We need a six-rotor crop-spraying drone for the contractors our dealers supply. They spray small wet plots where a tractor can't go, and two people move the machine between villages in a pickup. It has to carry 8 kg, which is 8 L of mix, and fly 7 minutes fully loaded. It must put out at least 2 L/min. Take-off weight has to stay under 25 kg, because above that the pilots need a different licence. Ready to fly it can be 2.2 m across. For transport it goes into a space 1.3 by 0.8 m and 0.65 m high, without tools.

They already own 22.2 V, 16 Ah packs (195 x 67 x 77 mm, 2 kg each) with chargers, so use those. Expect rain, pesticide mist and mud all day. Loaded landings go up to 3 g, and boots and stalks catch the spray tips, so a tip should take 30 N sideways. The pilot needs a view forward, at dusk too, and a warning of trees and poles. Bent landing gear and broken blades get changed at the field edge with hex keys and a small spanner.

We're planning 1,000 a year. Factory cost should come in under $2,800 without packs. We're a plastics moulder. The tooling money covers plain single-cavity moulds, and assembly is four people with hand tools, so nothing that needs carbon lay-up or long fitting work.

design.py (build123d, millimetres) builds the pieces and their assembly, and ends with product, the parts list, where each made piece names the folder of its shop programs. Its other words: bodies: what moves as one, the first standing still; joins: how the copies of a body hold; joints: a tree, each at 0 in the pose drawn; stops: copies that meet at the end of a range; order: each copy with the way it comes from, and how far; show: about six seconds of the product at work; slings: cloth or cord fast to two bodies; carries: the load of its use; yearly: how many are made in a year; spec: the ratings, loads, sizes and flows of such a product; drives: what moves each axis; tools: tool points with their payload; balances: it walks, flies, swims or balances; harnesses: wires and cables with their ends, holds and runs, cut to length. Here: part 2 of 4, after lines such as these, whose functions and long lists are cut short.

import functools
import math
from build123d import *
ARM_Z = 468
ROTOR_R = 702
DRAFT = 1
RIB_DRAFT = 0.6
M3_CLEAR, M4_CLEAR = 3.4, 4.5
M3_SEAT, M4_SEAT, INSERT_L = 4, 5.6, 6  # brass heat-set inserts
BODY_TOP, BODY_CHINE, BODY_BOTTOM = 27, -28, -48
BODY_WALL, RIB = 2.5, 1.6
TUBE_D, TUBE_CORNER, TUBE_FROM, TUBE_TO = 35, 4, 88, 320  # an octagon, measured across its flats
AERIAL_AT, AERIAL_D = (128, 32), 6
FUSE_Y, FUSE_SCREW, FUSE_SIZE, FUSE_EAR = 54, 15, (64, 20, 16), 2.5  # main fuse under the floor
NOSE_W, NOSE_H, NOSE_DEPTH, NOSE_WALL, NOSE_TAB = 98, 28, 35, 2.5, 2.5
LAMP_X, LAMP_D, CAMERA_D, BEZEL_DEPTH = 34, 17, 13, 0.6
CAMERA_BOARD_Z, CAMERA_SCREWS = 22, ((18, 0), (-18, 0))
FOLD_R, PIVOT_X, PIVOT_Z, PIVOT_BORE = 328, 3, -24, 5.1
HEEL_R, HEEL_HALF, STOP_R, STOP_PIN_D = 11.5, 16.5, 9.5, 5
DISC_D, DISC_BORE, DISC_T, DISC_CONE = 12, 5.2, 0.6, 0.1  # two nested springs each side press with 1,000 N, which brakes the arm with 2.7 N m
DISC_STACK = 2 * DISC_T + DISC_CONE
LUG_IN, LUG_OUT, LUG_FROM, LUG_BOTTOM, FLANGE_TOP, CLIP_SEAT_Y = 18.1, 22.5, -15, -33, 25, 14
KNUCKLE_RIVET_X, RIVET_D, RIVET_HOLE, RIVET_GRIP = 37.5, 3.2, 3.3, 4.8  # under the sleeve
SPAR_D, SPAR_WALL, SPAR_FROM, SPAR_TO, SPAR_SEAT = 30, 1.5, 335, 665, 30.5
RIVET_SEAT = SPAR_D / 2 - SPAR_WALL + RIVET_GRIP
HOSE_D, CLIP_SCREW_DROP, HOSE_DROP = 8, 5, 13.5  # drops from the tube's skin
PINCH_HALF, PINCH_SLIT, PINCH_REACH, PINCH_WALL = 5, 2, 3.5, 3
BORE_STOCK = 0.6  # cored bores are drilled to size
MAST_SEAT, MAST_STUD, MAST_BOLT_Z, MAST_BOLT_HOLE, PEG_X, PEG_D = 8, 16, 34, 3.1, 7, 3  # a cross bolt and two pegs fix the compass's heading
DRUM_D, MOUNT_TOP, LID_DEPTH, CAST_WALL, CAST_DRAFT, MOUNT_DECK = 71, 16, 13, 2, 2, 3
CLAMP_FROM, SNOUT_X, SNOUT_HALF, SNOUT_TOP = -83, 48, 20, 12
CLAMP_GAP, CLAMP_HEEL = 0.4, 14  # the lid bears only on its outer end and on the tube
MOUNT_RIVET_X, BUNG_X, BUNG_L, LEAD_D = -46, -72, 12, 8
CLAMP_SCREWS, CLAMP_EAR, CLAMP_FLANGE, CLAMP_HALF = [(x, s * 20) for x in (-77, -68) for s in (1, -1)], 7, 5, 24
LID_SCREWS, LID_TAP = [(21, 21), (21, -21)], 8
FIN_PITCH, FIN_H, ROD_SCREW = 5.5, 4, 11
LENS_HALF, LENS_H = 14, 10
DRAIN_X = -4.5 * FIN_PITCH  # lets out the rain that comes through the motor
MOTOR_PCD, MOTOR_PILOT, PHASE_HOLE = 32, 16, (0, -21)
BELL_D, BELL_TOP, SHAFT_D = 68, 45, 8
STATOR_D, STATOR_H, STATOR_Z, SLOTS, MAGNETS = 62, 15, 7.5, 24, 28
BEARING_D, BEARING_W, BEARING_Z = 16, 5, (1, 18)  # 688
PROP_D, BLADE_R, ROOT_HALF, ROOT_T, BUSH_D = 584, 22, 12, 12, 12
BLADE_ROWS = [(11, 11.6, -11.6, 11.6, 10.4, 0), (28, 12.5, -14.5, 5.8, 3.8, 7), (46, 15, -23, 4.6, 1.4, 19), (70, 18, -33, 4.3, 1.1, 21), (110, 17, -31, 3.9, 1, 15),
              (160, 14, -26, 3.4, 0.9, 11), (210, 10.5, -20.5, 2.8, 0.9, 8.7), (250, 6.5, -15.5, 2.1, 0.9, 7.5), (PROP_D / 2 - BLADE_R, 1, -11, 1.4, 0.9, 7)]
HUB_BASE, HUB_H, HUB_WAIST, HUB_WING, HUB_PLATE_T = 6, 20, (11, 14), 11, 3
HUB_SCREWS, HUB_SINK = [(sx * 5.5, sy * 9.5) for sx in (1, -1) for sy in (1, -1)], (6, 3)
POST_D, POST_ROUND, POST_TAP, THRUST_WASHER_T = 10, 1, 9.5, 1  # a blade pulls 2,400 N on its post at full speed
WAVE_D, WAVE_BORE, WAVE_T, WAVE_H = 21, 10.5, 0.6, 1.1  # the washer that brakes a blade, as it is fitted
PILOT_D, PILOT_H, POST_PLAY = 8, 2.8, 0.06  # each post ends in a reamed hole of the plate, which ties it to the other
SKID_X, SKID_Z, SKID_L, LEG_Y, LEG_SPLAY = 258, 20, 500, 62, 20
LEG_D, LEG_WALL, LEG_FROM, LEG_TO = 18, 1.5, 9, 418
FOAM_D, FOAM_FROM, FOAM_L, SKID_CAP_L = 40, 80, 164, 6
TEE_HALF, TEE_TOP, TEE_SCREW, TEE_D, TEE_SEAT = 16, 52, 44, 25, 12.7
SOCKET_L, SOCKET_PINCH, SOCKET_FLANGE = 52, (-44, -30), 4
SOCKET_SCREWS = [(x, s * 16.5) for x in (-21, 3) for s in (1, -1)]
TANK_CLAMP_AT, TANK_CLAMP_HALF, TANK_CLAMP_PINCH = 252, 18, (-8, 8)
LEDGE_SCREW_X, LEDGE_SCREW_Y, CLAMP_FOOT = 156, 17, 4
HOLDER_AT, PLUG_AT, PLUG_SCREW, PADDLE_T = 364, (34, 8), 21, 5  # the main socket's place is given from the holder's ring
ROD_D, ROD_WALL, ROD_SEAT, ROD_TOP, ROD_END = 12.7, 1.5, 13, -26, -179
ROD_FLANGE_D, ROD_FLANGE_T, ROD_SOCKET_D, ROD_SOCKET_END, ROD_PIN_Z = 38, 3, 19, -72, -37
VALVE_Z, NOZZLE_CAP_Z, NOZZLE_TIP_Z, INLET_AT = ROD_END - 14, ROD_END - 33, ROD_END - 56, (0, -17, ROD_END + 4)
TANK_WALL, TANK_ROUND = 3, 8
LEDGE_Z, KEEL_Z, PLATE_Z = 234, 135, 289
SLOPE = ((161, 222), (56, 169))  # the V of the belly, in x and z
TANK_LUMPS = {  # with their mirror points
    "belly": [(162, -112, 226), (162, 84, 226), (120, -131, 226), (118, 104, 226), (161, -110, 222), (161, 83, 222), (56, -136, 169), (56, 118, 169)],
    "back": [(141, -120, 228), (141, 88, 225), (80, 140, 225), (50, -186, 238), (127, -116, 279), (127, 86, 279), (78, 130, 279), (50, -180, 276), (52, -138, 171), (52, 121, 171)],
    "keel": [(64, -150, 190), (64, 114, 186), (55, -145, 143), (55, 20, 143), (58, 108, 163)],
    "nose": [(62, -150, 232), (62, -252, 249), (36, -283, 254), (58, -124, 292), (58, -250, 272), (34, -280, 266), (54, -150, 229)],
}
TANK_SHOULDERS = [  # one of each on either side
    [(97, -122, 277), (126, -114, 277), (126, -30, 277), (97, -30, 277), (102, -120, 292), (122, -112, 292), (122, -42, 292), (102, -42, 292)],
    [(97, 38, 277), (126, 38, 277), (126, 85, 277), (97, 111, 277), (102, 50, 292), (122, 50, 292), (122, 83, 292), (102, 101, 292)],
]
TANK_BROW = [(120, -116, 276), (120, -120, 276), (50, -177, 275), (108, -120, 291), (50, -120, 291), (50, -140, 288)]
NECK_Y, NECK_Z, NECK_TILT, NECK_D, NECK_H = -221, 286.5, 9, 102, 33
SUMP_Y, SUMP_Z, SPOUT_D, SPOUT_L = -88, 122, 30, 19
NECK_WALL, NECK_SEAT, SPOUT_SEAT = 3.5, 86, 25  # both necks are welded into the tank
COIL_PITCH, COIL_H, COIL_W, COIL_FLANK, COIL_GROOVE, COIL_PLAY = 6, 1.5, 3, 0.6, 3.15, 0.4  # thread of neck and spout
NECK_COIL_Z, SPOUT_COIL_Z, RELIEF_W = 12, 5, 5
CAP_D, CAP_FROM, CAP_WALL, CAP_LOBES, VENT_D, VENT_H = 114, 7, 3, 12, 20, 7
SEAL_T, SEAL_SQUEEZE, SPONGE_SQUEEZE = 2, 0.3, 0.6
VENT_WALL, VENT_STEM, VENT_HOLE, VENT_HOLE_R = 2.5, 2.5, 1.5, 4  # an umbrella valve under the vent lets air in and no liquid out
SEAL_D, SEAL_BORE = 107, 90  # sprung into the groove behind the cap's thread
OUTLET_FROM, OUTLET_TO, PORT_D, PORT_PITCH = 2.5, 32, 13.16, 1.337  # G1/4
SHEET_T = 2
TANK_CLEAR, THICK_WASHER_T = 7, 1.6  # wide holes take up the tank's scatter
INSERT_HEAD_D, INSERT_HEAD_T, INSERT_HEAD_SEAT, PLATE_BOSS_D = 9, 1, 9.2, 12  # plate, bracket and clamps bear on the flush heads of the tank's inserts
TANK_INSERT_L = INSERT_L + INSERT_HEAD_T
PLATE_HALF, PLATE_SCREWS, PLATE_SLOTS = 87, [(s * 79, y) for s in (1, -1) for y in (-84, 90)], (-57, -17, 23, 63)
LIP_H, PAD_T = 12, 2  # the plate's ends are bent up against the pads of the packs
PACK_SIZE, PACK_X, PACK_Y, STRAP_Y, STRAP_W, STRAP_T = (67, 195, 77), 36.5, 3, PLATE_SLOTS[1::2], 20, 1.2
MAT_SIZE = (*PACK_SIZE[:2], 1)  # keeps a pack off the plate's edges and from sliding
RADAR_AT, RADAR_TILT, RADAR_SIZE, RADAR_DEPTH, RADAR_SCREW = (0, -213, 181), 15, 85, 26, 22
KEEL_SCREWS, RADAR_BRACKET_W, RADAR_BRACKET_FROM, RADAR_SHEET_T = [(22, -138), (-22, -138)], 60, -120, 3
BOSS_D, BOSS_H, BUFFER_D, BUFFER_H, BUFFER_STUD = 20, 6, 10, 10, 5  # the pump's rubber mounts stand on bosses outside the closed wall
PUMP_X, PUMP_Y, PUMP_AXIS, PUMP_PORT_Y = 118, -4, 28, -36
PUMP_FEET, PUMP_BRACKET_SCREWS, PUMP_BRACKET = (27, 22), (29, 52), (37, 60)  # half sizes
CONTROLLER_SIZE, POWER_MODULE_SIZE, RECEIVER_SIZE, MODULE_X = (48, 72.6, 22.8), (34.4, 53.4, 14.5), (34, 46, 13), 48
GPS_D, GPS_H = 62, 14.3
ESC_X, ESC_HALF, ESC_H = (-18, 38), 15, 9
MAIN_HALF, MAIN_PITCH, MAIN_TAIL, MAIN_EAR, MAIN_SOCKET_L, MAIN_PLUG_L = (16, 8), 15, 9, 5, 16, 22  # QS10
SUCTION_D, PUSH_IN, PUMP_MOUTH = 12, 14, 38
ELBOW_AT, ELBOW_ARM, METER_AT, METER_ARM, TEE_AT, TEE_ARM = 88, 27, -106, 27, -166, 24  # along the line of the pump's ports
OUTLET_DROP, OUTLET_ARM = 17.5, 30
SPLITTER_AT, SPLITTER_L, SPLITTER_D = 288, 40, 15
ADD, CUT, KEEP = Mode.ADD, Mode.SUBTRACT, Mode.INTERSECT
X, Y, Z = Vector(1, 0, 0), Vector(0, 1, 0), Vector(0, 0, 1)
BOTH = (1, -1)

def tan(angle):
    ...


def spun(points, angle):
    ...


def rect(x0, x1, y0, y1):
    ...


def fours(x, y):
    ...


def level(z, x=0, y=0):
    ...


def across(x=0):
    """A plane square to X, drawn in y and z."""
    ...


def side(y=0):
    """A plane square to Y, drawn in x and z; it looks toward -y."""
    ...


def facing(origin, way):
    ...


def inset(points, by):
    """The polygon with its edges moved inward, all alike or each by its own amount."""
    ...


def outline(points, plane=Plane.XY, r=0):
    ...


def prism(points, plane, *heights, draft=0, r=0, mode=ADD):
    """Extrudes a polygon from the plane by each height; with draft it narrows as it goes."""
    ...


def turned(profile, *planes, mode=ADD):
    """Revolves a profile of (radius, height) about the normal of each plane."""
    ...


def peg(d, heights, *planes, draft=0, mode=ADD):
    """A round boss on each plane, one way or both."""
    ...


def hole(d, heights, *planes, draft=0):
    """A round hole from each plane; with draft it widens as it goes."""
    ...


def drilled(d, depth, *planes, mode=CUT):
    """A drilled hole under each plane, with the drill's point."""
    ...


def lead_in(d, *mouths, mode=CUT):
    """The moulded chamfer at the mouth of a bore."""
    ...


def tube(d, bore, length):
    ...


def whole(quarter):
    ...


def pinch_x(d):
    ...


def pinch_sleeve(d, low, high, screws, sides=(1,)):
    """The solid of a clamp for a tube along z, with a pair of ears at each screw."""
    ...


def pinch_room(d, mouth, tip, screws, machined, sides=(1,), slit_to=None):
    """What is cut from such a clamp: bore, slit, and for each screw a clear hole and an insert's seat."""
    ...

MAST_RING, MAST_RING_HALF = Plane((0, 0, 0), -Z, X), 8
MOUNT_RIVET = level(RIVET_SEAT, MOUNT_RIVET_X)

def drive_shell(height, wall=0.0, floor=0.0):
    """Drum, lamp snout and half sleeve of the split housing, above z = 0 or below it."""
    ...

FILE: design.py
def make_motor_mount(machined=True):
    with BuildPart() as mount:
        add(drive_shell(MOUNT_TOP))
        prism(rect(CLAMP_FROM + 1.5, -20, -CLAMP_HALF, CLAMP_HALF), Plane.XY, CLAMP_FLANGE, draft=CAST_DRAFT, r=3.4)
        prism(rect(CLAMP_FROM + 1.5, -36.5, -4, 4), level(RIVET_SEAT), -3, draft=-10, r=1)
        add(drive_shell(MOUNT_TOP, CAST_WALL, MOUNT_DECK), mode=CUT)
        for s in BOTH:
            prism(spun(LID_BOSS, s * 45), Plane.XY, MOUNT_TOP - 1, draft=-CAST_DRAFT, r=1)
        hole(MOTOR_PILOT + 0.2, -MOUNT_DECK, level(MOUNT_TOP), draft=CAST_DRAFT)
        prism(fours(7.5, 4), level(MOUNT_TOP, *PHASE_HOLE), -MOUNT_DECK, draft=-CAST_DRAFT, r=3, mode=CUT)
        hole(M4_CLEAR, -MOUNT_DECK, *(level(MOUNT_TOP, *p) for p in MOTOR_SCREWS), draft=CAST_DRAFT)
        if machined:
            hole(3, LID_TAP, *(level(0, *p) for p in CLAMP_SCREWS + LID_SCREWS))
            hole(2.5, LID_TAP + 2, *(level(0, *p) for p in LID_SCREWS))
            hole(RIVET_HOLE, -5, MOUNT_RIVET)
    return mount.part


LID_BOSS = rect(26.7, 34.2, -3, 3)
MOTOR_SCREWS = [polar(MOTOR_PCD / 2, a) for a in (45, 135, 225, 315)]
ROD_SCREWS = fours(ROD_SCREW, ROD_SCREW)


def make_mount_lid(machined=True):
    with BuildPart() as lid:
        add(drive_shell(-LID_DEPTH))
        prism(rect(CLAMP_FROM + 1.5, -20, -CLAMP_HALF, CLAMP_HALF), Plane.XY, -CAST_WALL - CLAMP_GAP, draft=CAST_DRAFT, r=3.4)
        prism(rect(CLAMP_FROM + 2, CLAMP_SCREWS[-1][0] + 4, 0.4 - CLAMP_HALF, CLAMP_HALF - 0.4), Plane.XY, -CLAMP_EAR, draft=CAST_DRAFT, r=3)
        for x in (k * FIN_PITCH for k in range(-11, -6)):  # fins along the sleeve, and under the drum
            prism(rect(x - 1.1, x + 1.1, 0.4 - CLAMP_HALF, CLAMP_HALF - 0.4), Plane.XY, -CLAMP_EAR, draft=3)
        for x in (k * FIN_PITCH for k in range(-5, 8)):
            half = 17.5 if x > 20 else math.sqrt((DRUM_D / 2 - 0.8)**2 - (abs(x) + 1)**2)
            prism(rect(x - 1, x + 1, -half, half), level(-LID_DEPTH), -FIN_H, draft=4)
        prism(rect(-8.5, 8.5, 30, DRUM_D / 2 + 0.2), Plane.XY, -2, draft=CAST_DRAFT)  # land of the gate
        peg(7.5, -FIN_H, *(level(-LID_DEPTH, *p) for p in ROD_SCREWS), draft=5)
        add(drive_shell(-LID_DEPTH, CAST_WALL, CAST_WALL), mode=CUT)
        for s in BOTH:
            prism(spun(LID_BOSS, s * 45), Plane.XY, 1 - LID_DEPTH, draft=-CAST_DRAFT, r=1)
        prism(rect(CLAMP_FROM - 3, CLAMP_HEEL, -DRUM_D, DRUM_D), Plane.XY, -CLAMP_GAP, mode=CUT)  # gap that lets the screws squeeze the tube
        prism(rect(SNOUT_X - 4, SNOUT_X + 2, -LENS_HALF - 0.5, LENS_HALF + 0.5), Plane.XY, -LENS_H, draft=CAST_DRAFT, mode=CUT)
        hole(M3_CLEAR, -CLAMP_EAR, *(level(0, *p) for p in CLAMP_SCREWS), draft=DRAFT)
        hole(M3_CLEAR, -LID_DEPTH, *(level(0, *p) for p in LID_SCREWS), draft=DRAFT)
        hole(3, -CAST_WALL - 2, level(CAST_WALL + 1 - LID_DEPTH, DRAIN_X), draft=CAST_DRAFT)
        if machined:
            hole(3, FIN_H + CAST_WALL, *(level(-LID_DEPTH - FIN_H, *p) for p in ROD_SCREWS))
    return lid.part


def make_lamp_lens():
    """Its flange lies behind z = 0, against the inside of the snout; y runs down from the split."""
    with BuildPart() as lens:
        prism(rect(-LENS_HALF - 1.5, LENS_HALF + 1.5, 0.1, LENS_H + 0.8), Plane.XY, -1.2, draft=DRAFT)
        prism(rect(-LENS_HALF, LENS_HALF, 0.1, LENS_H - 0.15), Plane.XY, 2.2, draft=DRAFT)
        for x in (-10, -5, 0, 5, 10):
            prism(rect(x - 2, x + 2, 1, LENS_H - 1), level(2.2), 0.8, draft=50)
    return lens.part


def hub_plan():
    with BuildSketch() as plan:
        Polygon(*whole([(BLADE_R + HUB_WING, HUB_WING - 1), HUB_WAIST]), align=None)
        fillet(plan.vertices(), HUB_WING - 1)
    return plan.sketch


def make_hub():
    pivots = [level(HUB_H, s * BLADE_R) for s in BOTH]
    tops = [p.offset(PILOT_H) for p in pivots]
    with BuildPart() as hub:
        extrude(hub_plan(), HUB_BASE)
        peg(POST_D - POST_PLAY, HUB_BASE - HUB_H, *pivots)
        fillet([edge for wire in hub.faces().filter_by(Plane.XY).sort_by(Axis.Z)[1].inner_wires() for edge in wire.edges()], POST_ROUND)
        peg(PILOT_D - POST_PLAY, PILOT_H, *pivots)
        hole(SHAFT_D + 0.1, HUB_BASE)
        hole(M3_CLEAR, HUB_BASE, *(level(0, *p) for p in HUB_SCREWS))
        hole(HUB_SINK[0], -HUB_SINK[1], *(level(HUB_BASE, *p) for p in HUB_SCREWS))
        drilled(3.3, POST_TAP + 1.5, *tops)
        hole(4, -POST_TAP, *tops)
    return hub.part


def make_hub_plate(machined=True):
    with BuildPart() as plate:
        extrude(hub_plan(), HUB_PLATE_T)
        hole(SHAFT_D, HUB_PLATE_T)
        hole(PILOT_D if machined else PILOT_D - 1, HUB_PLATE_T, *(level(0, s * BLADE_R) for s in BOTH))
    return plate.part


def aerofoil(x, lead, trail, thick, land, pitch):
    ys = [lead + (trail - lead) * t for t in (0, 0.12, 0.55, 1)]
    body = thick - land
    upper = [(y, y * tan(pitch) + land / 2 + body * rise) for y, rise in zip(ys, (0, 1.25, 0.9, 0))]
    lower = [(y, y * tan(pitch) - land / 2 - body * rise) for y, rise in zip(ys, (0, 0.4, 0.1, 0))]
    with BuildSketch(across(x)) as sketch:
        with BuildLine():
            Bezier(*upper)
            Line(upper[-1], lower[-1])
            Bezier(*lower[::-1])
            Line(lower[0], upper[0])
        make_face()
    return sketch.sketch


@functools.cache
def make_blade_ccw():
    with BuildPart() as pocket:  # cores the shank to an I section
        prism(rect(-2, 25, -8.5, 8.5), level(2.2), ROOT_T / 2, draft=-2, r=4)
        peg(2 * ROOT_HALF - 6, ROOT_T, draft=1, mode=CUT)
    with BuildPart() as blade:
        with BuildSketch():
            Circle(ROOT_HALF)
            split(bisect_by=Plane.YZ, keep=Keep.BOTTOM)
            Rectangle(BLADE_ROWS[0][0], 2 * ROOT_HALF, align=(Align.MIN, Align.CENTER))
        extrude(amount=ROOT_T / 2, both=True)
        loft([aerofoil(*row) for row in BLADE_ROWS])
        add([pocket.part.rotate(Axis.X, a) for a in (0, 180)], mode=CUT)
        hole(BUSH_D - 0.03, (ROOT_T, -ROOT_T))
    return blade.part


def make_blade_cw():
    with BuildPart() as blade:
        mirror(make_blade_ccw(), Plane.XZ)
    return blade.part


LEG_TOP_X = SKID_X - (ARM_Z + BODY_BOTTOM - SKID_Z) * tan(LEG_SPLAY)
LEG_TOP = math.hypot(SKID_X - LEG_TOP_X, ARM_Z + BODY_BOTTOM - SKID_Z)
LEAN, UPRIGHT = Rot(0, -LEG_SPLAY, 0), Rot(0, LEG_SPLAY, 0)
CLAMP_X, CLAMP_Z = SKID_X - polar(TANK_CLAMP_AT, LEG_SPLAY)[1], SKID_Z + polar(TANK_CLAMP_AT, LEG_SPLAY)[0]
FOOT_X, FOOT_Z = LEDGE_SCREW_X - CLAMP_X, LEDGE_Z - CLAMP_Z
FOOT_SEATS = [Plane(UPRIGHT * facing((FOOT_X, s * LEDGE_SCREW_Y, FOOT_Z), -Z).location) for s in BOTH]
TEE_SEATS = [facing(Y * s * TEE_SEAT, Y * s) for s in BOTH]
SOCKET_SEATS = [Plane(UPRIGHT * Pos(*p)) for p in SOCKET_SCREWS]


def make_leg():
    return tube(LEG_D, LEG_D - 2 * LEG_WALL, LEG_TO - LEG_FROM)


def make_skid():
    with BuildPart() as skid:
        add(tube(LEG_D, LEG_D - 2 * LEG_WALL, SKID_L))
        hole(M3_CLEAR, (LEG_D, -LEG_D), *(facing(Z * (SKID_L / 2 + s * LEG_Y), X) for s in BOTH))
    return skid.part


def make_skid_sleeve():
    return tube(FOAM_D, LEG_D - 1, FOAM_L)


def make_skid_cap():
    """The skid's end lies on z = 0."""
    r = LEG_D / 2
    with BuildPart() as cap:
        turned([(0, 0), (r - 0.2, 0), (r - 0.2, -SKID_CAP_L), (r + 2.5, -SKID_CAP_L), (r + 2.2, 4), (0, 5)])
        fillet(cap.edges().filter_by(GeomType.CIRCLE).sort_by(Axis.Z)[-1], 3)
    return cap.part


def make_skid_tee(machined=True):
    """The skid runs along x and the leg along z; the leg is pinched, and a bolt goes through the skid."""
    with BuildPart() as tee:
        add(pinch_sleeve(LEG_D, 0, TEE_TOP, [TEE_SCREW], BOTH))
        peg(TEE_D, (TEE_HALF, -TEE_HALF), across())
        peg(7.5, -2, *TEE_SEATS, draft=-10)
        add(pinch_room(LEG_D, TEE_TOP, 4, [TEE_SCREW], machined, BOTH), mode=CUT)
        hole(LEG_D if machined else LEG_D - 1, (TEE_HALF, -TEE_HALF), across(), draft=0 if machined else RIB_DRAFT)
        lead_in(LEG_D, *(facing(X * s * TEE_HALF, X * s) for s in BOTH))
        if machined:
            drilled(LEG_D, TEE_TOP - 4, level(TEE_TOP))
            hole(M3_CLEAR, -2 * TEE_SEAT, TEE_SEATS[0])
    return tee.part


def make_leg_socket(machined=True):
    """The leg runs along z and meets the body's floor at the origin."""
    with BuildPart() as flange:
        prism(rect(-26, 9, -SOCKET_FLANGE - 0.15, 3), side(), 21, -21, draft=RIB_DRAFT)
        prism([(-25, -3), (-8, -3), (7, -50)], side(), 1.5, -1.5)
        for k in range(4):  # lattice
            x, z = -18.3 + 4.1 * k, -7.5 - 6 * k
            prism([(x, z), (x + 7.6 - 1.7 * k, z), (x + 9.1 - 1.7 * k, z - 4), (x + 2.7, z - 4)], side(), 1.6, -1.6, draft=-DRAFT, mode=CUT)
    with BuildPart() as socket:
        add(pinch_sleeve(LEG_D, -SOCKET_L, 5, SOCKET_PINCH))
        add(UPRIGHT * flange.part)
        split(bisect_by=Plane(UPRIGHT), keep=Keep.BOTTOM)
        add(pinch_room(LEG_D, -SOCKET_L, LEG_TO - LEG_TOP, SOCKET_PINCH, False, slit_to=-14), mode=CUT)
        hole(LEG_D - 5, 16, level(LEG_TO - LEG_TOP), draft=DRAFT)
        if machined:
            drilled(LEG_D, SOCKET_L + LEG_TO - LEG_TOP, facing(-Z * SOCKET_L, -Z))
            hole(M3_CLEAR, -SOCKET_FLANGE - 1, *SOCKET_SEATS)
    return socket.part


def make_tank_clamp(machined=True):
    """The leg runs along z; the foot stands on the tank's ledge."""
    x, z = FOOT_X, FOOT_Z
    with BuildPart() as foot:
        web = [(x - 5, z + 1), (-2, z + 3), (-6, 12), (x - 10, 7)]
        prism(web, side(), 9, -9, draft=DRAFT)
        for s in BOTH:
            prism(inset(web, 3), side(s * 9), s * 7.5, draft=DRAFT, mode=CUT)
        prism(rect(x - 5.5, x + 7, z - 2, z + CLAMP_FOOT + 0.15), side(), LEDGE_SCREW_Y + 6, -LEDGE_SCREW_Y - 6, draft=RIB_DRAFT)
        split(bisect_by=level(z))
    with BuildPart() as clamp:
        add(pinch_sleeve(LEG_D, -TANK_CLAMP_HALF, TANK_CLAMP_HALF, TANK_CLAMP_PINCH))
        add(UPRIGHT * foot.part)
        add(pinch_room(LEG_D, TANK_CLAMP_HALF, -TANK_CLAMP_HALF - 4, TANK_CLAMP_PINCH, machined), mode=CUT)
        if machined:
            hole(M4_CLEAR + 0.5, -CLAMP_FOOT - 1, *FOOT_SEATS)
    return clamp.part


def make_plug_holder(machined=True):
    """A ring on the leg, pinched on its inner side, with a frame that the main socket passes through."""
    x, z = PLUG_AT
    length, width = MAIN_HALF
    middle = Plane((x, 0, z), X, -Y)
    with BuildPart() as holder:
        add(pinch_sleeve(LEG_D, -7, 7, [0], (-1,)))
        prism(rect(7, x, -6, 6), side(), PADDLE_T / 2, -PADDLE_T / 2)
        prism([(7, -7), (x - width - 2, -PADDLE_T / 2), (x - width - 2, PADDLE_T / 2), (7, 7)], Plane.XY, 1.2, -1.2)
        prism(fours(width + 4, PLUG_SCREW + 4.5), middle, PADDLE_T / 2, -PADDLE_T / 2, r=5)
        add(pinch_room(LEG_D, -7, 7, [0], machined, (-1,)), mode=CUT)
        prism(fours(width + 0.2, length + 0.2), middle, PADDLE_T, -PADDLE_T, r=3, mode=CUT)
        hole(M3_CLEAR, (PADDLE_T, -PADDLE_T), *(facing((x, 0, z + s * PLUG_SCREW), Y) for s in BOTH))
    return holder.part


FIN_Z = -LID_DEPTH - FIN_H
ROD_PIN_SEAT, ROD_NUT_SEAT = (facing((s * (ROD_SOCKET_D / 2 + 0.38), 0, ROD_PIN_Z), X * s) for s in BOTH)


def make_rod_flange(machined=True):
    r, bore, neck = ROD_SOCKET_D / 2, (ROD_SEAT - BORE_STOCK) / 2, FIN_Z - ROD_FLANGE_T
    with BuildPart() as flange:
        turned([(bore - 1.4, FIN_Z), (ROD_FLANGE_D / 2, FIN_Z), (ROD_FLANGE_D / 2 - 0.05, neck), (r + 0.55, neck), (r, ROD_SOCKET_END), (bore + 0.9, ROD_SOCKET_END), (bore, ROD_SOCKET_END + 1), (bore - 0.5, ROD_TOP), (bore - 1.6, ROD_TOP)])
        gusset = loft([outline(rect(r - 1, reach, -half, half), level(z)) for z, reach, half in ((neck, 18, 1.2), (neck - 11, r + 0.6, 0.9))], mode=Mode.PRIVATE)
        with PolarLocations(0, 4):
            add(gusset)
        hole(M3_CLEAR, -ROD_FLANGE_T, *(level(FIN_Z, *p) for p in ROD_SCREWS))
        if machined:
            drilled(ROD_SEAT, ROD_TOP - ROD_SOCKET_END, facing(Z * ROD_SOCKET_END, -Z))
            hole(M3_CLEAR, (1, -ROD_SOCKET_D - 2), ROD_PIN_SEAT)
    return flange.part


def make_drop_rod():
    with BuildPart() as rod:
        turned(rect(ROD_D / 2 - ROD_WALL, ROD_D / 2, ROD_END, ROD_TOP))
        hole(M3_CLEAR, -ROD_SOCKET_D, ROD_PIN_SEAT)
    return rod.part


NECK = Plane((0, NECK_Y, NECK_Z), X, (0, -tan(NECK_TILT), 1))
SPOUT = Plane((0, SUMP_Y, SUMP_Z), X, -Z)
RADAR = Plane(RADAR_AT, X, (0, -1, tan(RADAR_TILT)))
UPHILL = Vector(SLOPE[0][0] - SLOPE[1][0], 0, SLOPE[0][1] - SLOPE[1][1]).normalized()
BELLY = Plane((SLOPE[1][0], PUMP_Y, SLOPE[1][1]), UPHILL, Y.cross(UPHILL)).offset(TANK_ROUND)
PUMP_SEAT = BELLY.shift_origin(BELLY.origin + UPHILL * ((PUMP_X - BELLY.origin.X) / UPHILL.X))  # x runs uphill, y forward, z away from the tank
LEDGE_SCREWS = [(sx * LEDGE_SCREW_X, sy * LEG_Y + s * LEDGE_SCREW_Y) for sx in BOTH for sy in BOTH for s in BOTH]
BUFFER_SEATS = [facing(PUMP_SEAT.from_local_coords((*p, BOSS_H)), PUMP_SEAT.z_dir) for p in fours(*PUMP_BRACKET_SCREWS)]
TANK_INSERTS = [level(LEDGE_Z, *p) for p in LEDGE_SCREWS] + [level(PLATE_Z, *p) for p in PLATE_SCREWS] + [facing((*p, KEEL_Z), -Z) for p in KEEL_SCREWS]
TANK_HOLES = [(NECK_SEAT, NECK), (SPOUT_SEAT, SPOUT)]


def mirrored(points):
    return [(-x, *rest) for x, *rest in points]


def lump(points, wall):
    with BuildPart() as part:
        ConvexPolyhedron(points)
        offset(amount=TANK_ROUND - wall, kind=Kind.ARC)
    return part.part


def coil(r0, r1, z, width, turns, flank=0.0):
    """The single turns of a right-hand thread whose lower flank starts at z on +x."""
    with BuildPart() as turn:
        sweep(outline([(r0, z), (r1, z + flank), (r1, z + width - flank), (r0, z + width)], Plane.XZ), Edge.make_helix(COIL_PITCH, COIL_PITCH, r0, (0, 0, z)), is_frenet=True)
    return [Pos(0, 0, k * COIL_PITCH) * turn.part.solid() for k in turns]


def threaded_neck(d, seat, height, z, turns):
    """A spin-weld fitting: its flange lies on z = 0 and its spigot stands in the tank's wall."""
    r, bore, spigot = d / 2, d / 2 - NECK_WALL, seat / 2 - 0.1
    with BuildPart() as neck:
        turned([(bore - 0.35, 2.5), (spigot - 2.4, 2.2), (spigot - 2.5, -TANK_WALL), (spigot - 0.5, -TANK_WALL), (spigot, 0.5 - TANK_WALL), (spigot, 0),
                (r + 5, 0), (r + 5, 1.6), (r, 2.2), (r, height - 0.8), (r - 0.8, height), (bore, height)], Plane(Rot(0, 0, 135)))
        for turn in coil(r - 0.5, r + COIL_H, z - 0.3, COIL_W, range(turns), COIL_FLANK):
            add(turn)
    return neck.part


def make_filler_neck():
    return threaded_neck(NECK_D, NECK_SEAT, NECK_H, NECK_COIL_Z, 2)


def make_outlet_neck():
    return threaded_neck(SPOUT_D, SPOUT_SEAT, SPOUT_L, SPOUT_COIL_Z, 1)


@functools.cache
def tank_skin(wall=0.0):
    with BuildPart() as skin:
        for points in (*TANK_LUMPS.values(), TANK_BROW):
            add(lump(points + mirrored(points), wall))
        for points in TANK_SHOULDERS:
            add([lump(points, wall), lump(mirrored(points), wall)])
        turned([(0, -14), (NECK_D / 2 + 9 - wall, -14), (NECK_D / 2 + 6 - 0.8 * wall, -wall), (0, -wall)], NECK)
        turned([(0, KEEL_Z + 6), (32 - 1.1 * wall, KEEL_Z + 6), (22 - 0.6 * wall, SUMP_Z + wall), (0, SUMP_Z + wall)], level(0, 0, SUMP_Y))
        if not wall:
            peg(PLATE_BOSS_D, -4, *(level(PLATE_Z, *p) for p in PLATE_SCREWS), draft=-45)
        head, seat, deep = INSERT_HEAD_SEAT / 2 + wall, M4_SEAT / 2 + wall, TANK_INSERT_L + 0.5
        turned([(0, 0), (head, 0), (head, -INSERT_HEAD_T - 0.4 * wall), (seat, -INSERT_HEAD_T - wall), (seat, -deep - 0.4 * wall),
                (seat - 0.5 - 0.6 * wall, -deep - 0.5 - wall), (0, -deep - 0.5 - wall)], *TANK_INSERTS, mode=CUT)
    return skin.part


def make_tank():
    with BuildPart() as tank:
        add(tank_skin())
        add(tank_skin(TANK_WALL), mode=CUT)
        for d, seat in TANK_HOLES:
            hole(d, -TANK_WALL - 1, seat)
    return tank.part


CAP_ROOF = NECK_H + SEAL_T - SPONGE_SQUEEZE
CAP_TOP = CAP_ROOF + CAP_WALL
VENT_ROOF = CAP_TOP + VENT_H - VENT_WALL
TETHER_R = CAP_D / 2 + 5

def cap_thread(d, mouth, roof, z):
    """What the lathe takes out of a cap: bore, thread groove and its chamfered run-out."""
    r = d / 2 + COIL_PLAY
    with BuildPart() as room:
        turned([(0, mouth - 12), (r, mouth - 12), (r, roof + 12), (0, roof + 12)], Plane(Rot(0, 0, 90)))
        for turn in coil(r - 0.5, r + COIL_H, z - 0.1, COIL_GROOVE, range(math.floor((mouth - z - COIL_GROOVE) / COIL_PITCH), math.ceil((roof - z - 3) / COIL_PITCH))):
            add(turn)
        prism(fours(d, d), level(mouth - 1), roof - mouth - 1, mode=KEEP)
        deep = COIL_H + 0.2
        turned([(0, 0), (r + deep, 0), (r + deep, -RELIEF_W), (r - 0.5, -RELIEF_W - deep - 0.5), (0, -RELIEF_W - deep - 0.5)], level(roof - 0.5))
    return room.part


def make_filler_cap(machined=True):
    """In the neck's frame."""
    r, vent = NECK_D / 2 + 1, VENT_D / 2
    with BuildPart() as cap:
        turned([(r - 0.8, CAP_FROM + 1.9), (r + 1.1, CAP_FROM), (r + CAP_WALL + 0.3, CAP_FROM), (r + CAP_WALL - 0.2, CAP_TOP - 2), (r + 1, CAP_TOP), (vent + 0.1, CAP_TOP), (vent, CAP_TOP + VENT_H), (VENT_STEM / 2, CAP_TOP + VENT_H), (VENT_STEM / 2, VENT_ROOF), (vent - 2.6, VENT_ROOF), (vent - 2.4, CAP_ROOF), (r - 1.2, CAP_ROOF)])
        lobe = loft([outline([(r + 1.2, -10), (high, -6), (high, 6), (r + 1.2, 10)], level(z)) for z, high in ((CAP_FROM, CAP_D / 2), (CAP_TOP - 3, CAP_D / 2 - 0.9))], mode=Mode.PRIVATE)
        with PolarLocations(0, CAP_LOBES):
            add(lobe)
        with BuildSketch(level(CAP_TOP)) as panels:
            Circle(r - 8)
            Circle(vent + 8, mode=CUT)
            with PolarLocations(r / 2, 3, 30):
                Rectangle(r, 13, mode=CUT)
            fillet(panels.vertices(), 3)
        extrude(amount=-1.2, mode=CUT)
        hole(VENT_HOLE, VENT_WALL, *(level(VENT_ROOF, s * VENT_HOLE_R) for s in BOTH))
        if machined:
            add(cap_thread(NECK_D, CAP_FROM, CAP_ROOF, NECK_COIL_Z), mode=CUT)
    return cap.part


def make_cap_seal():
    return tube(SEAL_D, SEAL_BORE, SEAL_T)


def make_cap_tether():
    """A ring that turns on the neck, a strap over the cap, and an eye stretched onto its vent."""
    reach, r = TETHER_R, NECK_D / 2
    with BuildPart() as tether:
        with BuildSketch(across()) as strap:
            Polygon((-12, CAP_TOP + 3), (-12, CAP_TOP + 5), (-reach - 2, CAP_TOP + 5), (-reach - 5, 2.2), (-reach - 3, 2.2), (-reach, CAP_TOP + 3), align=None)
            for corner, radius in (((-reach - 2, CAP_TOP + 5), 10), ((-reach, CAP_TOP + 3), 8)):
                fillet(strap.vertices().sort_by_distance(corner)[0], radius)
        extrude(amount=7, both=True)
        prism(rect(-11, 11, -reach - 6, -r - 1), level(2.2), 2.5, r=1.5)
        for s in BOTH:  # cheeks of the strap's foot
            prism(rect(s * 7.8, s * 10.6, -reach - 5.4, -reach + 0.5), level(4.7), 4, draft=5, r=1)
        turned(rect(r + 0.3, r + 5, 2.2, 4.7))
        turned(rect(VENT_D / 2 - 0.6, VENT_D / 2 + 5, CAP_TOP + 3, CAP_TOP + 5))
    return tether.part


OUTLET_ROOF = SPOUT_L + SEAL_T - SEAL_SQUEEZE


def make_outlet_cap(machined=True):
    """In the spout's frame."""
    r, top = SPOUT_D / 2, OUTLET_ROOF + CAP_WALL
    with BuildPart() as cap:
        turned([(5.4, OUTLET_TO), (9.5, OUTLET_TO), (9.7, top), (r + 3.9, top), (r + 4.3, OUTLET_FROM), (r + 2.1, OUTLET_FROM), (r + 0.2, OUTLET_FROM + 1.9), (r - 0.1, OUTLET_ROOF), (5.6, OUTLET_ROOF)])
        rib = prism(rect(r + 3, r + 5.4, -1.3, 1.3), level(OUTLET_FROM), 19, draft=DRAFT, mode=Mode.PRIVATE)
        with PolarLocations(0, CAP_LOBES):
            add(rib)
        if machined:
            add(cap_thread(SPOUT_D, OUTLET_FROM, OUTLET_ROOF, SPOUT_COIL_Z), mode=CUT)
            hole(PORT_D, OUTLET_ROOF - OUTLET_TO, level(OUTLET_TO))
    return cap.part


def make_pack_mat():
    width, length, thickness = MAT_SIZE
    with BuildPart() as mat:
        prism(fours(width / 2, length / 2), Plane.XY, thickness, r=5)
    return mat.part


def folded(path, half, thickness):
    """A bracket along x whose outer face follows a path in y and z; the sheet lies to the left of it."""
    inner = []
    for k, p in enumerate(path):
        ways = [(Vector(b) - Vector(a)).normalized() for a, b in zip(path[max(k - 1, 0):k + 1], path[max(k, 1):k + 2])]
        normal = Z.cross(ways[0] + ways[-1]).normalized()
        inner.append(tuple(Vector(p) + normal * (thickness / normal.dot(Z.cross(ways[0]))))[:2])
    with BuildPart() as bracket:
        with BuildSketch(across()) as profile:
            add(outline(path + inner[::-1]))
            for a, b, c, twin in zip(path, path[1:], path[2:], inner[1:]):
                left = (Vector(b) - Vector(a)).cross(Vector(c) - Vector(b)).Z > 0
                for corner, radius in ((b, thickness * (1 + left)), (twin, thickness * (2 - left))):
                    fillet(profile.vertices().sort_by_distance(corner)[0], radius)
        extrude(amount=half, both=True)
        fillet([e for e in bracket.edges().filter_by(GeomType.LINE) if abs(e.length - thickness) < 0.01], 4)
    return bracket.part


RADAR_BACK = RADAR.offset(-RADAR_DEPTH / 2)
RADAR_PATH = [tuple(RADAR_BACK.from_local_coords((0, up)))[1:] for up in (RADAR_SCREW + 7, (KEEL_Z - RADAR_SHEET_T - RADAR_BACK.origin.Z) / RADAR.y_dir.Z)] + [(RADAR_BRACKET_FROM, KEEL_Z - RADAR_SHEET_T)]
PLATE_ENDS = [PACK_Y + s * (PACK_SIZE[1] / 2 + PAD_T + SHEET_T) for s in (-1, 1)]
PLATE_PATH = [(PLATE_ENDS[0], SHEET_T + LIP_H), (PLATE_ENDS[0], 0), (PLATE_ENDS[1], 0), (PLATE_ENDS[1], SHEET_T + LIP_H)]


def plate_openings():
    edge = PACK_X + PACK_SIZE[0] / 2 + 2
    with BuildSketch() as openings:
        with Locations([(s * edge, y) for s in BOTH for y in PLATE_SLOTS]):
            SlotOverall(STRAP_W + 6, 4, rotation=90)
        with Locations([(0, y) for y in PLATE_SLOTS]):
            RectangleRounded(8, STRAP_W + 6, 2)
        for s in BOTH:
            with Locations([(s * PACK_X, PACK_Y + 21 * (k - 3.5)) for k in range(8)]):
                SlotOverall(52, 8, rotation=s * 25)
        with Locations(PLATE_SCREWS):
            Circle(TANK_CLEAR / 2)
    return openings.sketch


def make_battery_plate():
    with BuildPart() as plate:
        add(folded(PLATE_PATH, PLATE_HALF, SHEET_T))
        extrude(plate_openings(), SHEET_T, mode=CUT)
    return plate.part


def make_radar_bracket():
    with BuildPart() as bracket:
        add(folded(RADAR_PATH, RADAR_BRACKET_W / 2, RADAR_SHEET_T))
        hole(TANK_CLEAR, -RADAR_SHEET_T, *(level(KEEL_Z, *p) for p in KEEL_SCREWS))
        hole(M3_CLEAR, -RADAR_SHEET_T, *(facing(RADAR_BACK.from_local_coords(p), RADAR.z_dir) for p in fours(RADAR_SCREW, RADAR_SCREW)))
    return bracket.part


def make_pump_bracket():
    with BuildPart() as bracket:
        prism(fours(*PUMP_BRACKET), Plane.XY, SHEET_T, r=8)
        hole(M4_CLEAR + 0.5, SHEET_T, *(level(0, *p) for p in fours(*PUMP_BRACKET_SCREWS)))
        hole(M4_CLEAR, SHEET_T, *(level(0, *p) for p in fours(*PUMP_FEET)))
    return bracket.part


def socket_screw(d, length, head, key):
    with BuildPart() as screw:
        turned([(0, -length), (0.38 * d, -length), (d / 2, 0.12 * d - length), *head, (0, head[-1][1])])
        with BuildSketch(level(head[-1][1])):
            RegularPolygon(key / 2, 6, major_radius=False)
        extrude(amount=-0.55 * head[-1][1], mode=CUT)
    return screw.part


@functools.cache
def cap_screw(d, length):
    r, key = {3: (2.75, 2.5), 4: (3.5, 3), 5: (4.25, 4)}[d]
    return socket_screw(d, length, [(d / 2, 0), (r, 0), (r, 0.9 * d), (0.9 * r, d)], key)


@functools.cache
def button_screw(d, length):
    r = 0.95 * d
    return socket_screw(d, length, [(d / 2, 0), (r, 0), (r, 0.08 * d), (0.9 * r, 0.22 * d), (0.45 * r, 0.55 * d)], d / 2 + 0.5)


def lock_nut(d):
    flats, body, height = {3: (5.5, 2.4, 4), 4: (7, 3.2, 5), 5: (8, 4.7, 6.2)}[d]
    with BuildPart() as nut:
        with BuildSketch():
            RegularPolygon(flats / 2, 6, major_radius=False)
        extrude(amount=body)
        peg(0.94 * flats, height - body, level(body), draft=15)
        hole(d, height)
    return nut.part


@functools.cache
def brass_insert(d, length):
    with BuildPart() as insert:
        turned(rect(d / 2, {3: M3_SEAT, 4: M4_SEAT}[d] / 2, -length, 0))
    return insert.part


def make_tank_insert():
    """The top of its head lies on z = 0."""
    with BuildPart() as insert:
        add(brass_insert(4, TANK_INSERT_L))
        turned(rect(2, INSERT_HEAD_D / 2, -INSERT_HEAD_T, 0))
    return insert.part


@functools.cache
def blind_rivet():
    """As it is set; the underside of its head lies on z = 0."""
    r, back = RIVET_D / 2, -RIVET_GRIP - 0.2
    with BuildPart() as rivet:
        turned([(0, back - 3), (r, back - 3), (2.3, back - 1.3), (2.2, back), (r, back), (r, 0), (3.35, 0), (3.35, 0.4), (2.2, 1), (1, 1.2), (1, 0.4), (0, 0.4)])
    return rivet.part


def make_pivot_spring():
    """Two nested disc springs as they are fitted; the rim lies on z = 0."""
    with BuildPart() as spring:
        turned([(DISC_BORE / 2, DISC_CONE), (DISC_D / 2 - 0.5, 0), (DISC_D / 2, 0), (DISC_D / 2, 2 * DISC_T), (DISC_BORE / 2 + 0.5, DISC_STACK), (DISC_BORE / 2, DISC_STACK)])
    return spring.part


def make_wave_washer():
    """One wave, as it is fitted: its back lies on z = 0 and two points of its rim bear on the hub plate."""
    bow = (WAVE_D / 2)**2 / (2 * (WAVE_H - WAVE_T))
    with BuildPart() as washer:
        with BuildSketch(Plane.XZ):
            with Locations((0, bow)):
                Circle(bow)
                Circle(bow - WAVE_T, mode=CUT)
        extrude(amount=WAVE_D, both=True)
        with BuildSketch():
            Circle(WAVE_D / 2)
            Circle(WAVE_BORE / 2, mode=CUT)
        extrude(amount=2 * WAVE_H, both=True, mode=KEEP)
    return washer.part


def make_stop_pin():
    r = STOP_PIN_D / 2 + 0.01
    with BuildPart() as pin:
        turned([(r - 1, -LUG_OUT), (r - 0.3, -LUG_OUT), (r, 1 - LUG_OUT), (r, LUG_OUT - 1), (r - 0.3, LUG_OUT), (r - 1, LUG_OUT)])
        prism(rect(-r, 0, -0.3, 0.3), Plane.XY, LUG_OUT, -LUG_OUT, mode=CUT)
    return pin.part


def make_pump_boss():
    """Its top lies on z = 0."""
    with BuildPart() as boss:
        turned([(0, -BOSS_H), (BOSS_D / 2, -BOSS_H), (BOSS_D / 2, 2 - BOSS_H), (6.5, 2.5 - BOSS_H), (6, 0), (2, 0), (2, -BUFFER_STUD - 0.3), (0, -BUFFER_STUD - 0.3)])
    return boss.part


def make_pump_buffer():
    with BuildPart() as buffer:
        turned([(0, -BUFFER_STUD), (2, -BUFFER_STUD), (2, 0), (BUFFER_D / 2, 0), (BUFFER_D / 2, BUFFER_H), (2, BUFFER_H), (2, BUFFER_H - 4.5), (0, BUFFER_H - 4.5)])
    return buffer.part


def make_vent_valve():
    """The umbrella lies under z = 0, and its barbed stem stands in the vent's roof."""
    r, rim = VENT_STEM / 2, VENT_HOLE_R + 2.2
    with BuildPart() as valve:
        turned([(0, -1.6), (2, -1.5), (rim, -0.4), (rim, 0), (rim - 0.8, 0), (r, -0.6), (r, VENT_WALL), (r + 0.4, VENT_WALL), (0.6, VENT_WALL + 1.2), (0, VENT_WALL + 1.2)])
    return valve.part


def tapping_screw(d, length):
    with BuildPart() as screw:
        turned([(0, -length), (0.1 * d, -length), (d / 2, 0.8 * d - length), (d / 2, 0), (0.95 * d, 0), (0.95 * d, 0.48 * d), (0.62 * d, 0.83 * d), (0, 0.83 * d)])
        for a in (0, 90):
            prism(spun(fours(0.45 * d, 0.1 * d), a), level(0.83 * d), -0.4 * d, mode=CUT)
    return screw.part


def grommet(d, bore, panel=BODY_WALL):
    r, lip = d / 2, d / 2 + 2
    with BuildPart() as part:
        turned([(bore / 2, -1.5), (lip, -1.5), (lip, 0), (r, 0), (r, panel), (r + 1.5, panel), (r + 1.5, panel + 0.5), (r, panel + 2), (bore / 2, panel + 2)])
    return part.part


def make_outer_tube():
    with BuildPart() as spar:
        turned(rect(SPAR_D / 2 - SPAR_WALL, SPAR_D / 2, SPAR_FROM, SPAR_TO), across())
        hole(RIVET_HOLE, (SPAR_D, -SPAR_D), facing(X * (FOLD_R + KNUCKLE_RIVET_X), Y))
        hole(RIVET_HOLE, SPAR_D, level(0, ROTOR_R + MOUNT_RIVET_X))
    return spar.part


def make_motor_stator():
    """Foot, bearing tube and slotted stack; the foot stands on z = 0."""
    with BuildPart() as stator:
        turned([(7, -2), (MOTOR_PILOT / 2, -2), (MOTOR_PILOT / 2, 0), (BELL_D / 2 + 0.5, 0), (BELL_D / 2 + 0.5, 4), (BELL_D / 2 - 0.5, 5.5), (11, 5.5), (11, 23), (7, 23)])
        with BuildSketch(level(STATOR_Z)):
            Circle(19)
            Circle(11, mode=CUT)
            with PolarLocations(STATOR_D / 2, SLOTS):
                Rectangle(13, 2.6, align=(Align.MAX, Align.CENTER))
        extrude(amount=STATOR_H)
        hole(BEARING_D, BEARING_W, *(level(z) for z in BEARING_Z))
        hole(4, 5.5, *(level(0, *p) for p in MOTOR_SCREWS))
    return stator.part


def make_motor_winding():
    with BuildPart() as one:
        prism(rect(-2.4, 2.4, STATOR_Z - 1.5, STATOR_Z + STATOR_H + 1.5), across(20.5), 9)
        prism(rect(-1.3, 1.3, STATOR_Z, STATOR_Z + STATOR_H), across(20.5), 9, mode=CUT)
    with BuildPart() as winding:
        turned(rect(20, 22, STATOR_Z - 1.8, STATOR_Z - 0.8))
        with PolarLocations(0, SLOTS):
            add(one.part)
    return winding.part


def make_motor_bell():
    """Bell with its magnets, shaft and retainer."""
    top, r, shaft = BELL_TOP - MOUNT_TOP, BELL_D / 2, SHAFT_D / 2 - 0.02
    with BuildPart() as bell:
        turned([(0, -1), (5.3, -1), (5.3, 0.95), (shaft, 0.95), (shaft, 23.05), (5.3, 23.05), (5.3, 24), (15, 24), (18, top - 2), (r - 1, top - 2), (r - 1, 6.3), (r, 6.3), (r, top - 7.5), (r - 0.5, top - 7), (r, top - 6.5), (r, top - 5), (r - 0.5, top - 4.5), (r, top - 4),
                (r, top - 1.5), (r - 1.5, top), (SHAFT_D / 2, top), (SHAFT_D / 2, top + 3.5), (SHAFT_D / 2 - 0.5, top + 4), (0, top + 4)])
        with BuildSketch(level(STATOR_Z)):
            with PolarLocations(STATOR_D / 2 + 0.4, MAGNETS):
                Rectangle(1.8, 5.8, align=(Align.MIN, Align.CENTER))
        extrude(amount=STATOR_H)
        hole(3, -5, *(level(top, *p) for p in HUB_SCREWS))
    return bell.part


def make_speed_controller():
    """Potted, with its lamp at the outer end; in the drive unit's frame."""
    with BuildPart() as esc:
        prism(rect(*ESC_X, -ESC_HALF, ESC_HALF), level(CAST_WALL - LID_DEPTH), ESC_H, r=3)
        peg(5, 3, *(facing((ESC_X[1], y, -6), X) for y in (-8, 0, 8)))
    return esc.part


def module(size, sockets=()):
    """A case on its adhesive pad; sockets are (pins, mouth)."""
    with BuildPart() as case:
        prism(fours(size[0] / 2, size[1] / 2), Plane.XY, size[2], r=3)
        chamfer(case.edges().group_by(Axis.Z)[-1], 1)
        for pins, mouth in sockets:
            prism(fours(0.625 * pins + 0.9, 2.3), mouth, -3.5, mode=CUT)
    return case.part


def mouth(size, way, along, z):
    return Plane(way * (abs(way.dot(Vector(size))) / 2) + Z.cross(way) * along + Z * z, Z.cross(way), way)


CONTROLLER_SOCKETS = {"motors": (8, mouth(CONTROLLER_SIZE, Y, 0, 9)), "power": (6, mouth(CONTROLLER_SIZE, Y, -15, 9)), "radio": (5, mouth(CONTROLLER_SIZE, Y, 15, 9)),
                      "radar": (4, mouth(CONTROLLER_SIZE, -Y, -7, 14)), "flow": (3, mouth(CONTROLLER_SIZE, -Y, 7, 14)), "gps": (6, mouth(CONTROLLER_SIZE, -X, 27, 17))}
RECEIVER_SOCKETS = {"out": (5, mouth(RECEIVER_SIZE, Y, 0, 7)), "camera": (2, mouth(RECEIVER_SIZE, -Y, 7, 5))}


def make_satellite_antenna():
    with BuildPart() as gps:
        turned([(0, 0), (24, 0), (GPS_D / 2, 5), (GPS_D / 2, GPS_H - 1), (24, GPS_H - 0.5), (23.5, GPS_H - 1.5), (22.5, GPS_H - 1.5), (22, GPS_H), (0, GPS_H)])
        fillet(gps.edges().filter_by(GeomType.CIRCLE).filter_by(lambda e: e.radius > GPS_D / 2 - 0.1), 4)
        peg(PEG_D, -2.5, *(level(0, s * PEG_X) for s in BOTH))
    return gps.part


def make_radio_antenna():
    """Its soft foot has a barb behind the panel."""
    r = AERIAL_D / 2
    with BuildPart() as aerial:
        turned([(0, 3), (4.5, 3), (4.5, 0), (r, 0), (r, -BODY_WALL - 0.1), (r + 0.5, -BODY_WALL - 0.1), (r - 0.2, -8), (1.8, -14), (1.6, -66), (0, -67)])
    return aerial.part


def make_camera():
    """Its board carries the lens and two lamps; in the nose housing's frame."""
    with BuildPart() as camera:
        prism(fours(43.5, 10), level(CAMERA_BOARD_Z), -1.6, r=8)
        prism(fours(9, 8), level(CAMERA_BOARD_Z), -7, 4)
        turned([(0, CAMERA_BOARD_Z), (CAMERA_D / 2, CAMERA_BOARD_Z), (CAMERA_D / 2, NOSE_DEPTH + 6), (5, NOSE_DEPTH + 6), (4.5, NOSE_DEPTH + 5), (0, NOSE_DEPTH + 6)])
        hole(3.2, -1.6, *(level(CAMERA_BOARD_Z, *p) for p in CAMERA_SCREWS))
    return camera.part


def make_head_lamp():
    with BuildPart() as lamp:
        turned([(0, CAMERA_BOARD_Z), (4, CAMERA_BOARD_Z), (LAMP_D / 2, NOSE_DEPTH - 3), (LAMP_D / 2, NOSE_DEPTH + 0.5), (7, NOSE_DEPTH + 0.5), (3.5, NOSE_DEPTH - 2), (2, NOSE_DEPTH), (0, NOSE_DEPTH + 0.3)])
    return lamp.part


RADAR_CASE_SCREWS = fours(36.5, 24)


def make_radar():
    half, deep = RADAR_SIZE / 2, RADAR_DEPTH / 2
    with BuildPart() as radar:
        prism(whole([(half, half - 8), (half - 8, half), (half - 16, half), (half - 19, half - 3)]), Plane.XY, -deep, deep - 2, r=2)
        for s in BOTH:
            prism(rect(s * 34, s * 39.5, -14, 14), level(deep - 2), -3, r=2, mode=CUT)
        hole(6, -2, *(level(deep - 2, *p) for p in RADAR_CASE_SCREWS))
        hole(3, -10, *(level(deep - 2, *p) for p in RADAR_CASE_SCREWS))
        hole(3, 8, *(level(-deep, *p) for p in fours(RADAR_SCREW, RADAR_SCREW)))
    return radar.part


def make_radar_window():
    with BuildPart() as window:
        prism(rect(-29, 29, -28, 34), level(RADAR_DEPTH / 2 - 2), 2, r=5)
    return window.part


def make_battery_pack():
    w, length, h = PACK_SIZE
    with BuildPart() as pack:
        Box(w, length, h, align=(Align.CENTER, Align.CENTER, Align.MIN))
        fillet(pack.edges(), 4)
    return pack.part


def make_pack_pad():
    with BuildPart() as pad:
        prism(fours(23, 30), Plane.XY, 2, r=13)
    return pad.part


def make_pack_boot():
    """The adhesive wrap over the tabs, where the leads leave."""
    with BuildPart() as boot:
        prism(fours(29, 31), Plane.XY, 13, r=10)
        fillet(boot.edges().group_by(Axis.Z)[-1], 8)
    return boot.part


def make_pack_strap():
    loop = rect(-PACK_SIZE[0] / 2, PACK_SIZE[0] / 2, -SHEET_T - MAT_SIZE[2], PACK_SIZE[2])
    with BuildPart() as strap:
        prism(inset(loop, -STRAP_T), side(), STRAP_W / 2, -STRAP_W / 2, r=1 + STRAP_T)
        prism(loop, side(), STRAP_W / 2, -STRAP_W / 2, r=1, mode=CUT)
    return strap.part


def make_main_fuse():
    """A bolt-down fuse in its covered holder."""
    length, width, height = FUSE_SIZE
    with BuildPart() as fuse:
        prism(fours(length / 2, width / 2), Plane.XY, height, r=4)
        fillet(fuse.edges().group_by(Axis.Z)[-1], 2)
        prism(fours(5, FUSE_SCREW + 4.5), Plane.XY, FUSE_EAR, r=4)
        hole(M3_CLEAR, FUSE_EAR, *(level(0, 0, s * FUSE_SCREW) for s in BOTH))
    return fuse.part


def make_main_socket():
    """Its flange lies on z = 0, with a nut in each ear; the solder cups are in its tail."""
    length, width = MAIN_HALF
    with BuildPart() as socket:
        prism(fours(length, width), Plane.XY, MAIN_SOCKET_L, -MAIN_TAIL, r=3)
        prism(fours(PLUG_SCREW + 4, width + 1), Plane.XY, MAIN_EAR, r=4)
        prism(fours(length - 1.5, width - 1.5), level(MAIN_SOCKET_L), -12, r=2, mode=CUT)
        hole(3, MAIN_EAR, *(level(0, s * PLUG_SCREW) for s in BOTH))
    return socket.part


def make_main_plug():
    length, width = MAIN_HALF
    with BuildPart() as plug:
        prism(fours(length - 0.5, width - 0.5), Plane.XY, MAIN_PLUG_L, r=3)
        prism(fours(length - 1.48, width - 1.48), Plane.XY, -12, r=2.02)
        for z in (4, 8, 12):
            prism(fours(length - 4, width), level(z), 2)
    return plug.part


PORT_LINE = Plane((0, PUMP_Y - PUMP_PORT_Y, PUMP_AXIS), X, Z)
PUMP_SHAFT = Plane((0, 0, PUMP_AXIS), X, Y)


def make_pump():
    """Its foot lies on z = 0, and the head points along +y."""
    with BuildPart() as pump:
        prism(fours(PUMP_FEET[0] + 5, PUMP_FEET[1] + 5), Plane.XY, 7, r=4)
        prism(fours(17, 20), Plane.XY, PUMP_AXIS)
        peg(50, (20, -22), PUMP_SHAFT)
        prism(fours(22.5, 22.5), PUMP_SHAFT.offset(20), 36, r=6)
        prism(fours(15, 15), PUMP_SHAFT.offset(56), 7, draft=20, r=8)
        peg(6, 2, *(facing(PUMP_SHAFT.from_local_coords((*p, 56)), Y) for p in fours(17, 17)))
        peg(19, (PUMP_MOUTH, -PUMP_MOUTH), facing(PORT_LINE.origin, X))
        for way, d in ((X, SUCTION_D), (-X, HOSE_D)):
            hole(d, -PUSH_IN, facing(PORT_LINE.origin + way * PUMP_MOUTH, way))
        hole(5, (PUMP_MOUTH, -PUMP_MOUTH), facing(PORT_LINE.origin, X))
        hole(6.05, -22, PUMP_SHAFT)
        hole(14, (0.05, 8), PUMP_SHAFT)
        hole(4, 7, *(level(0, *p) for p in fours(*PUMP_FEET)))
    return pump.part


def make_pump_rotor():
    with BuildPart() as rotor:
        turned([(0, -60), (21, -60), (23, -58), (23, -22.5), (6, -22.5), (6, -22.05), (3, -22.05), (3, 0.05), (5, 0.05), (5, 7), (0, 7)], PUMP_SHAFT)
    return rotor.part


def push_in(d, *mouths):
    """A push-in fitting for hose d; each mouth is a point, reached straight from the origin."""
    with BuildPart() as fitting:
        Box(d + 6, d + 6, d + 6)
        fillet(fitting.edges(), 2)
        for point in mouths:
            reach = point.length
            turned([(0, 0), (d / 2 + 0.8, 0), (d / 2 + 0.8, reach - 17), (d / 2 + 3.5, reach - 15), (d / 2 + 3.5, reach - 4), (d / 2 + 1.5, reach - 4), (d / 2 + 1.5, reach - 2), (d / 2 + 3.5, reach - 2), (d / 2 + 3.5, reach), (0, reach)], facing((0, 0, 0), point))
        for point in mouths:
            hole(d, -PUSH_IN, facing(point, point))
            hole(d * 2 // 3, point.length, facing((0, 0, 0), point))
        Box(d - 2, d - 2, d - 2, mode=CUT)
    return fitting.part


def make_outlet_elbow():
    with BuildPart() as elbow:
        add(Pos(0, 0, OUTLET_DROP) * push_in(SUCTION_D, X * OUTLET_ARM))
        with BuildSketch():
            RegularPolygon(8, 6, major_radius=False)
        extrude(amount=5.5)
        peg(PORT_D, (10, -7))
        hole(8.4, (OUTLET_DROP, -7))
    return elbow.part


def make_strainer():
    """A mesh thimble in a rubber rim, which seals the outlet cap."""
    with BuildPart() as strainer:
        turned([(0, -20), (7, -20), (8, 0), (SPOUT_D / 2 - 0.5, 0), (SPOUT_D / 2 - 0.5, SEAL_T), (7.4, SEAL_T), (6.4, -19.4), (0, -19.4)])
        for a in (0, 60, 120):
            prism(spun(fours(9, 1), a), level(-4), -14, mode=CUT)  # mesh
    return strainer.part


def make_flow_meter():
    with BuildPart() as meter:
        peg(34, (11, -11), facing(-Z * 5, Y))
        peg(7, (9, -9), *(facing((x, 0, z - 5), Y) for x, z in fours(12, 12)))
        peg(14, (METER_ARM, -METER_ARM), across())
        hole(HOSE_D, -PUSH_IN, *(facing(X * s * METER_ARM, X * s) for s in BOTH))
        hole(5, (METER_ARM, -METER_ARM), across())
    return meter.part


def make_splitter():
    outlets = [level(SPLITTER_L, s * 7) for s in BOTH]
    with BuildPart() as splitter:
        peg(SPLITTER_D, 17)
        peg(SPLITTER_D, 17 - SPLITTER_L, *outlets)
        hole(HOSE_D, PUSH_IN)
        hole(HOSE_D, -PUSH_IN, *outlets)
        hole(4, 20, Plane.XY, *(p.offset(-20) for p in outlets))
        prism(fours(9, 1.6), level(19), 4, mode=CUT)
    return splitter.part


def make_splitter_tie():
    """Round the leg at the origin and the splitter beside it along +y."""
    apart = (LEG_D + SPLITTER_D) / 2
    with BuildPart() as tie:
        for grow, mode in ((1.1, ADD), (0, CUT)):
            peg(LEG_D + 2 * grow, 3.6, mode=mode)
            peg(SPLITTER_D + 2 * grow, 3.6, level(0, 0, apart), mode=mode)
            prism([(s * (d / 2 + grow - 0.05), y) for s, d, y in ((1, LEG_D, 0), (1, SPLITTER_D, apart), (-1, SPLITTER_D, apart), (-1, LEG_D, 0))], Plane.XY, 3.6, mode=mode)
        prism(rect(-2.5, 2.5, -LEG_D / 2 - 5, -LEG_D / 2 - 0.3), Plane.XY, -1, 4.6)
    return tie.part


def make_nozzle_body():
    """Pinch collar, push-in inlet and the knurled cap of the diaphragm check valve."""
    valve = facing(Z * VALVE_Z, X)
    with BuildPart() as nozzle:
        turned([(0, ROD_END + 18), (8.5, ROD_END + 18), (8.5, ROD_END - 1), (7, ROD_END - 3), (9, ROD_END - 5), (9, NOZZLE_CAP_Z + 9), (7, NOZZLE_CAP_Z + 7), (7, NOZZLE_CAP_Z + 2), (9.5, NOZZLE_CAP_Z + 2), (9.5, NOZZLE_CAP_Z), (7, NOZZLE_CAP_Z), (7, NOZZLE_CAP_Z - 10), (0, NOZZLE_CAP_Z - 10)])
        prism(rect(5, 15, ROD_END + 8, ROD_END + 16), side(), 4, -4, r=3)
        turned([(0, 0), (8, 0), (8, 10), (14, 10), (14, 21), (12, 23), (7, 23), (7, 35), (6, 36), (0, 36)], valve)
        peg(3, 10, *(facing((10.5, y, VALVE_Z + z), X) for y, z in (polar(14, a) for a in range(15, 360, 30))))
        peg(14, VALVE_Z - INLET_AT[2] - 6, Plane(INLET_AT))
        peg(10, INLET_AT[1], facing(Z * VALVE_Z, Y))
        hole(ROD_D, 18, level(ROD_END))
        hole(HOSE_D, -PUSH_IN, Plane(INLET_AT))
        hole(4, VALVE_Z - INLET_AT[2] - 3, Plane(INLET_AT), level(VALVE_Z + 3), level(NOZZLE_CAP_Z + 3))
        hole(3, INLET_AT[1], facing(Z * VALVE_Z, Y))
    return nozzle.part


def make_nozzle_cap():
    top = NOZZLE_CAP_Z
    with BuildPart() as cap:
        turned([(7, top), (12, top), (12.5, top - 9), (10, top - 14), (9, top - 19), (4.5, top - 20), (3.5, NOZZLE_TIP_Z), (0.6, NOZZLE_TIP_Z), (2, top - 10), (7, top - 10)])
        for a in range(0, 360, 45):
            prism(spun(rect(8, 14 if a % 180 else 16, -1.2, 1.2), a + 90), level(top - 1), -8 if a % 180 else -18)
        prism(fours(5, 0.4), level(NOZZLE_TIP_Z), 1.5, mode=CUT)
    return cap.part


def at(frames, *places):
    """Each place in each frame."""
    return [frame * (p.location if isinstance(p, Plane) else p) for frame in frames for p in places]


def spot(frame, *point):
    return [round(v, 3) for v in (frame * Pos(*point)).position]


def aim(frame, way):
    return [round(v, 6) + 0 for v in (frame * Pos(way)).position - frame.position]


def heads(z, points, way=Z):
    return [facing((*p, z), way) for p in points]


def pinches(way):
    """Where the screws (+Y) or the inserts (-Y) of all pinch clamps sit."""
    clamps = [(LEG_SOCKETS, LEG_D, SOCKET_PINCH, (1,)), (TANK_CLAMPS, LEG_D, TANK_CLAMP_PINCH, (1,)), (TEES, LEG_D, [TEE_SCREW], BOTH), (HOLDERS, LEG_D, [0], (-1,)), (at([MAST], MAST_RING), TUBE_D, [0], (1,))]
    return [p for frames, d, screws, sides in clamps for p in at(frames, *(facing(Vector(s * pinch_x(d), 0, z) + way * PINCH_HALF, way) for z in screws for s in sides))]
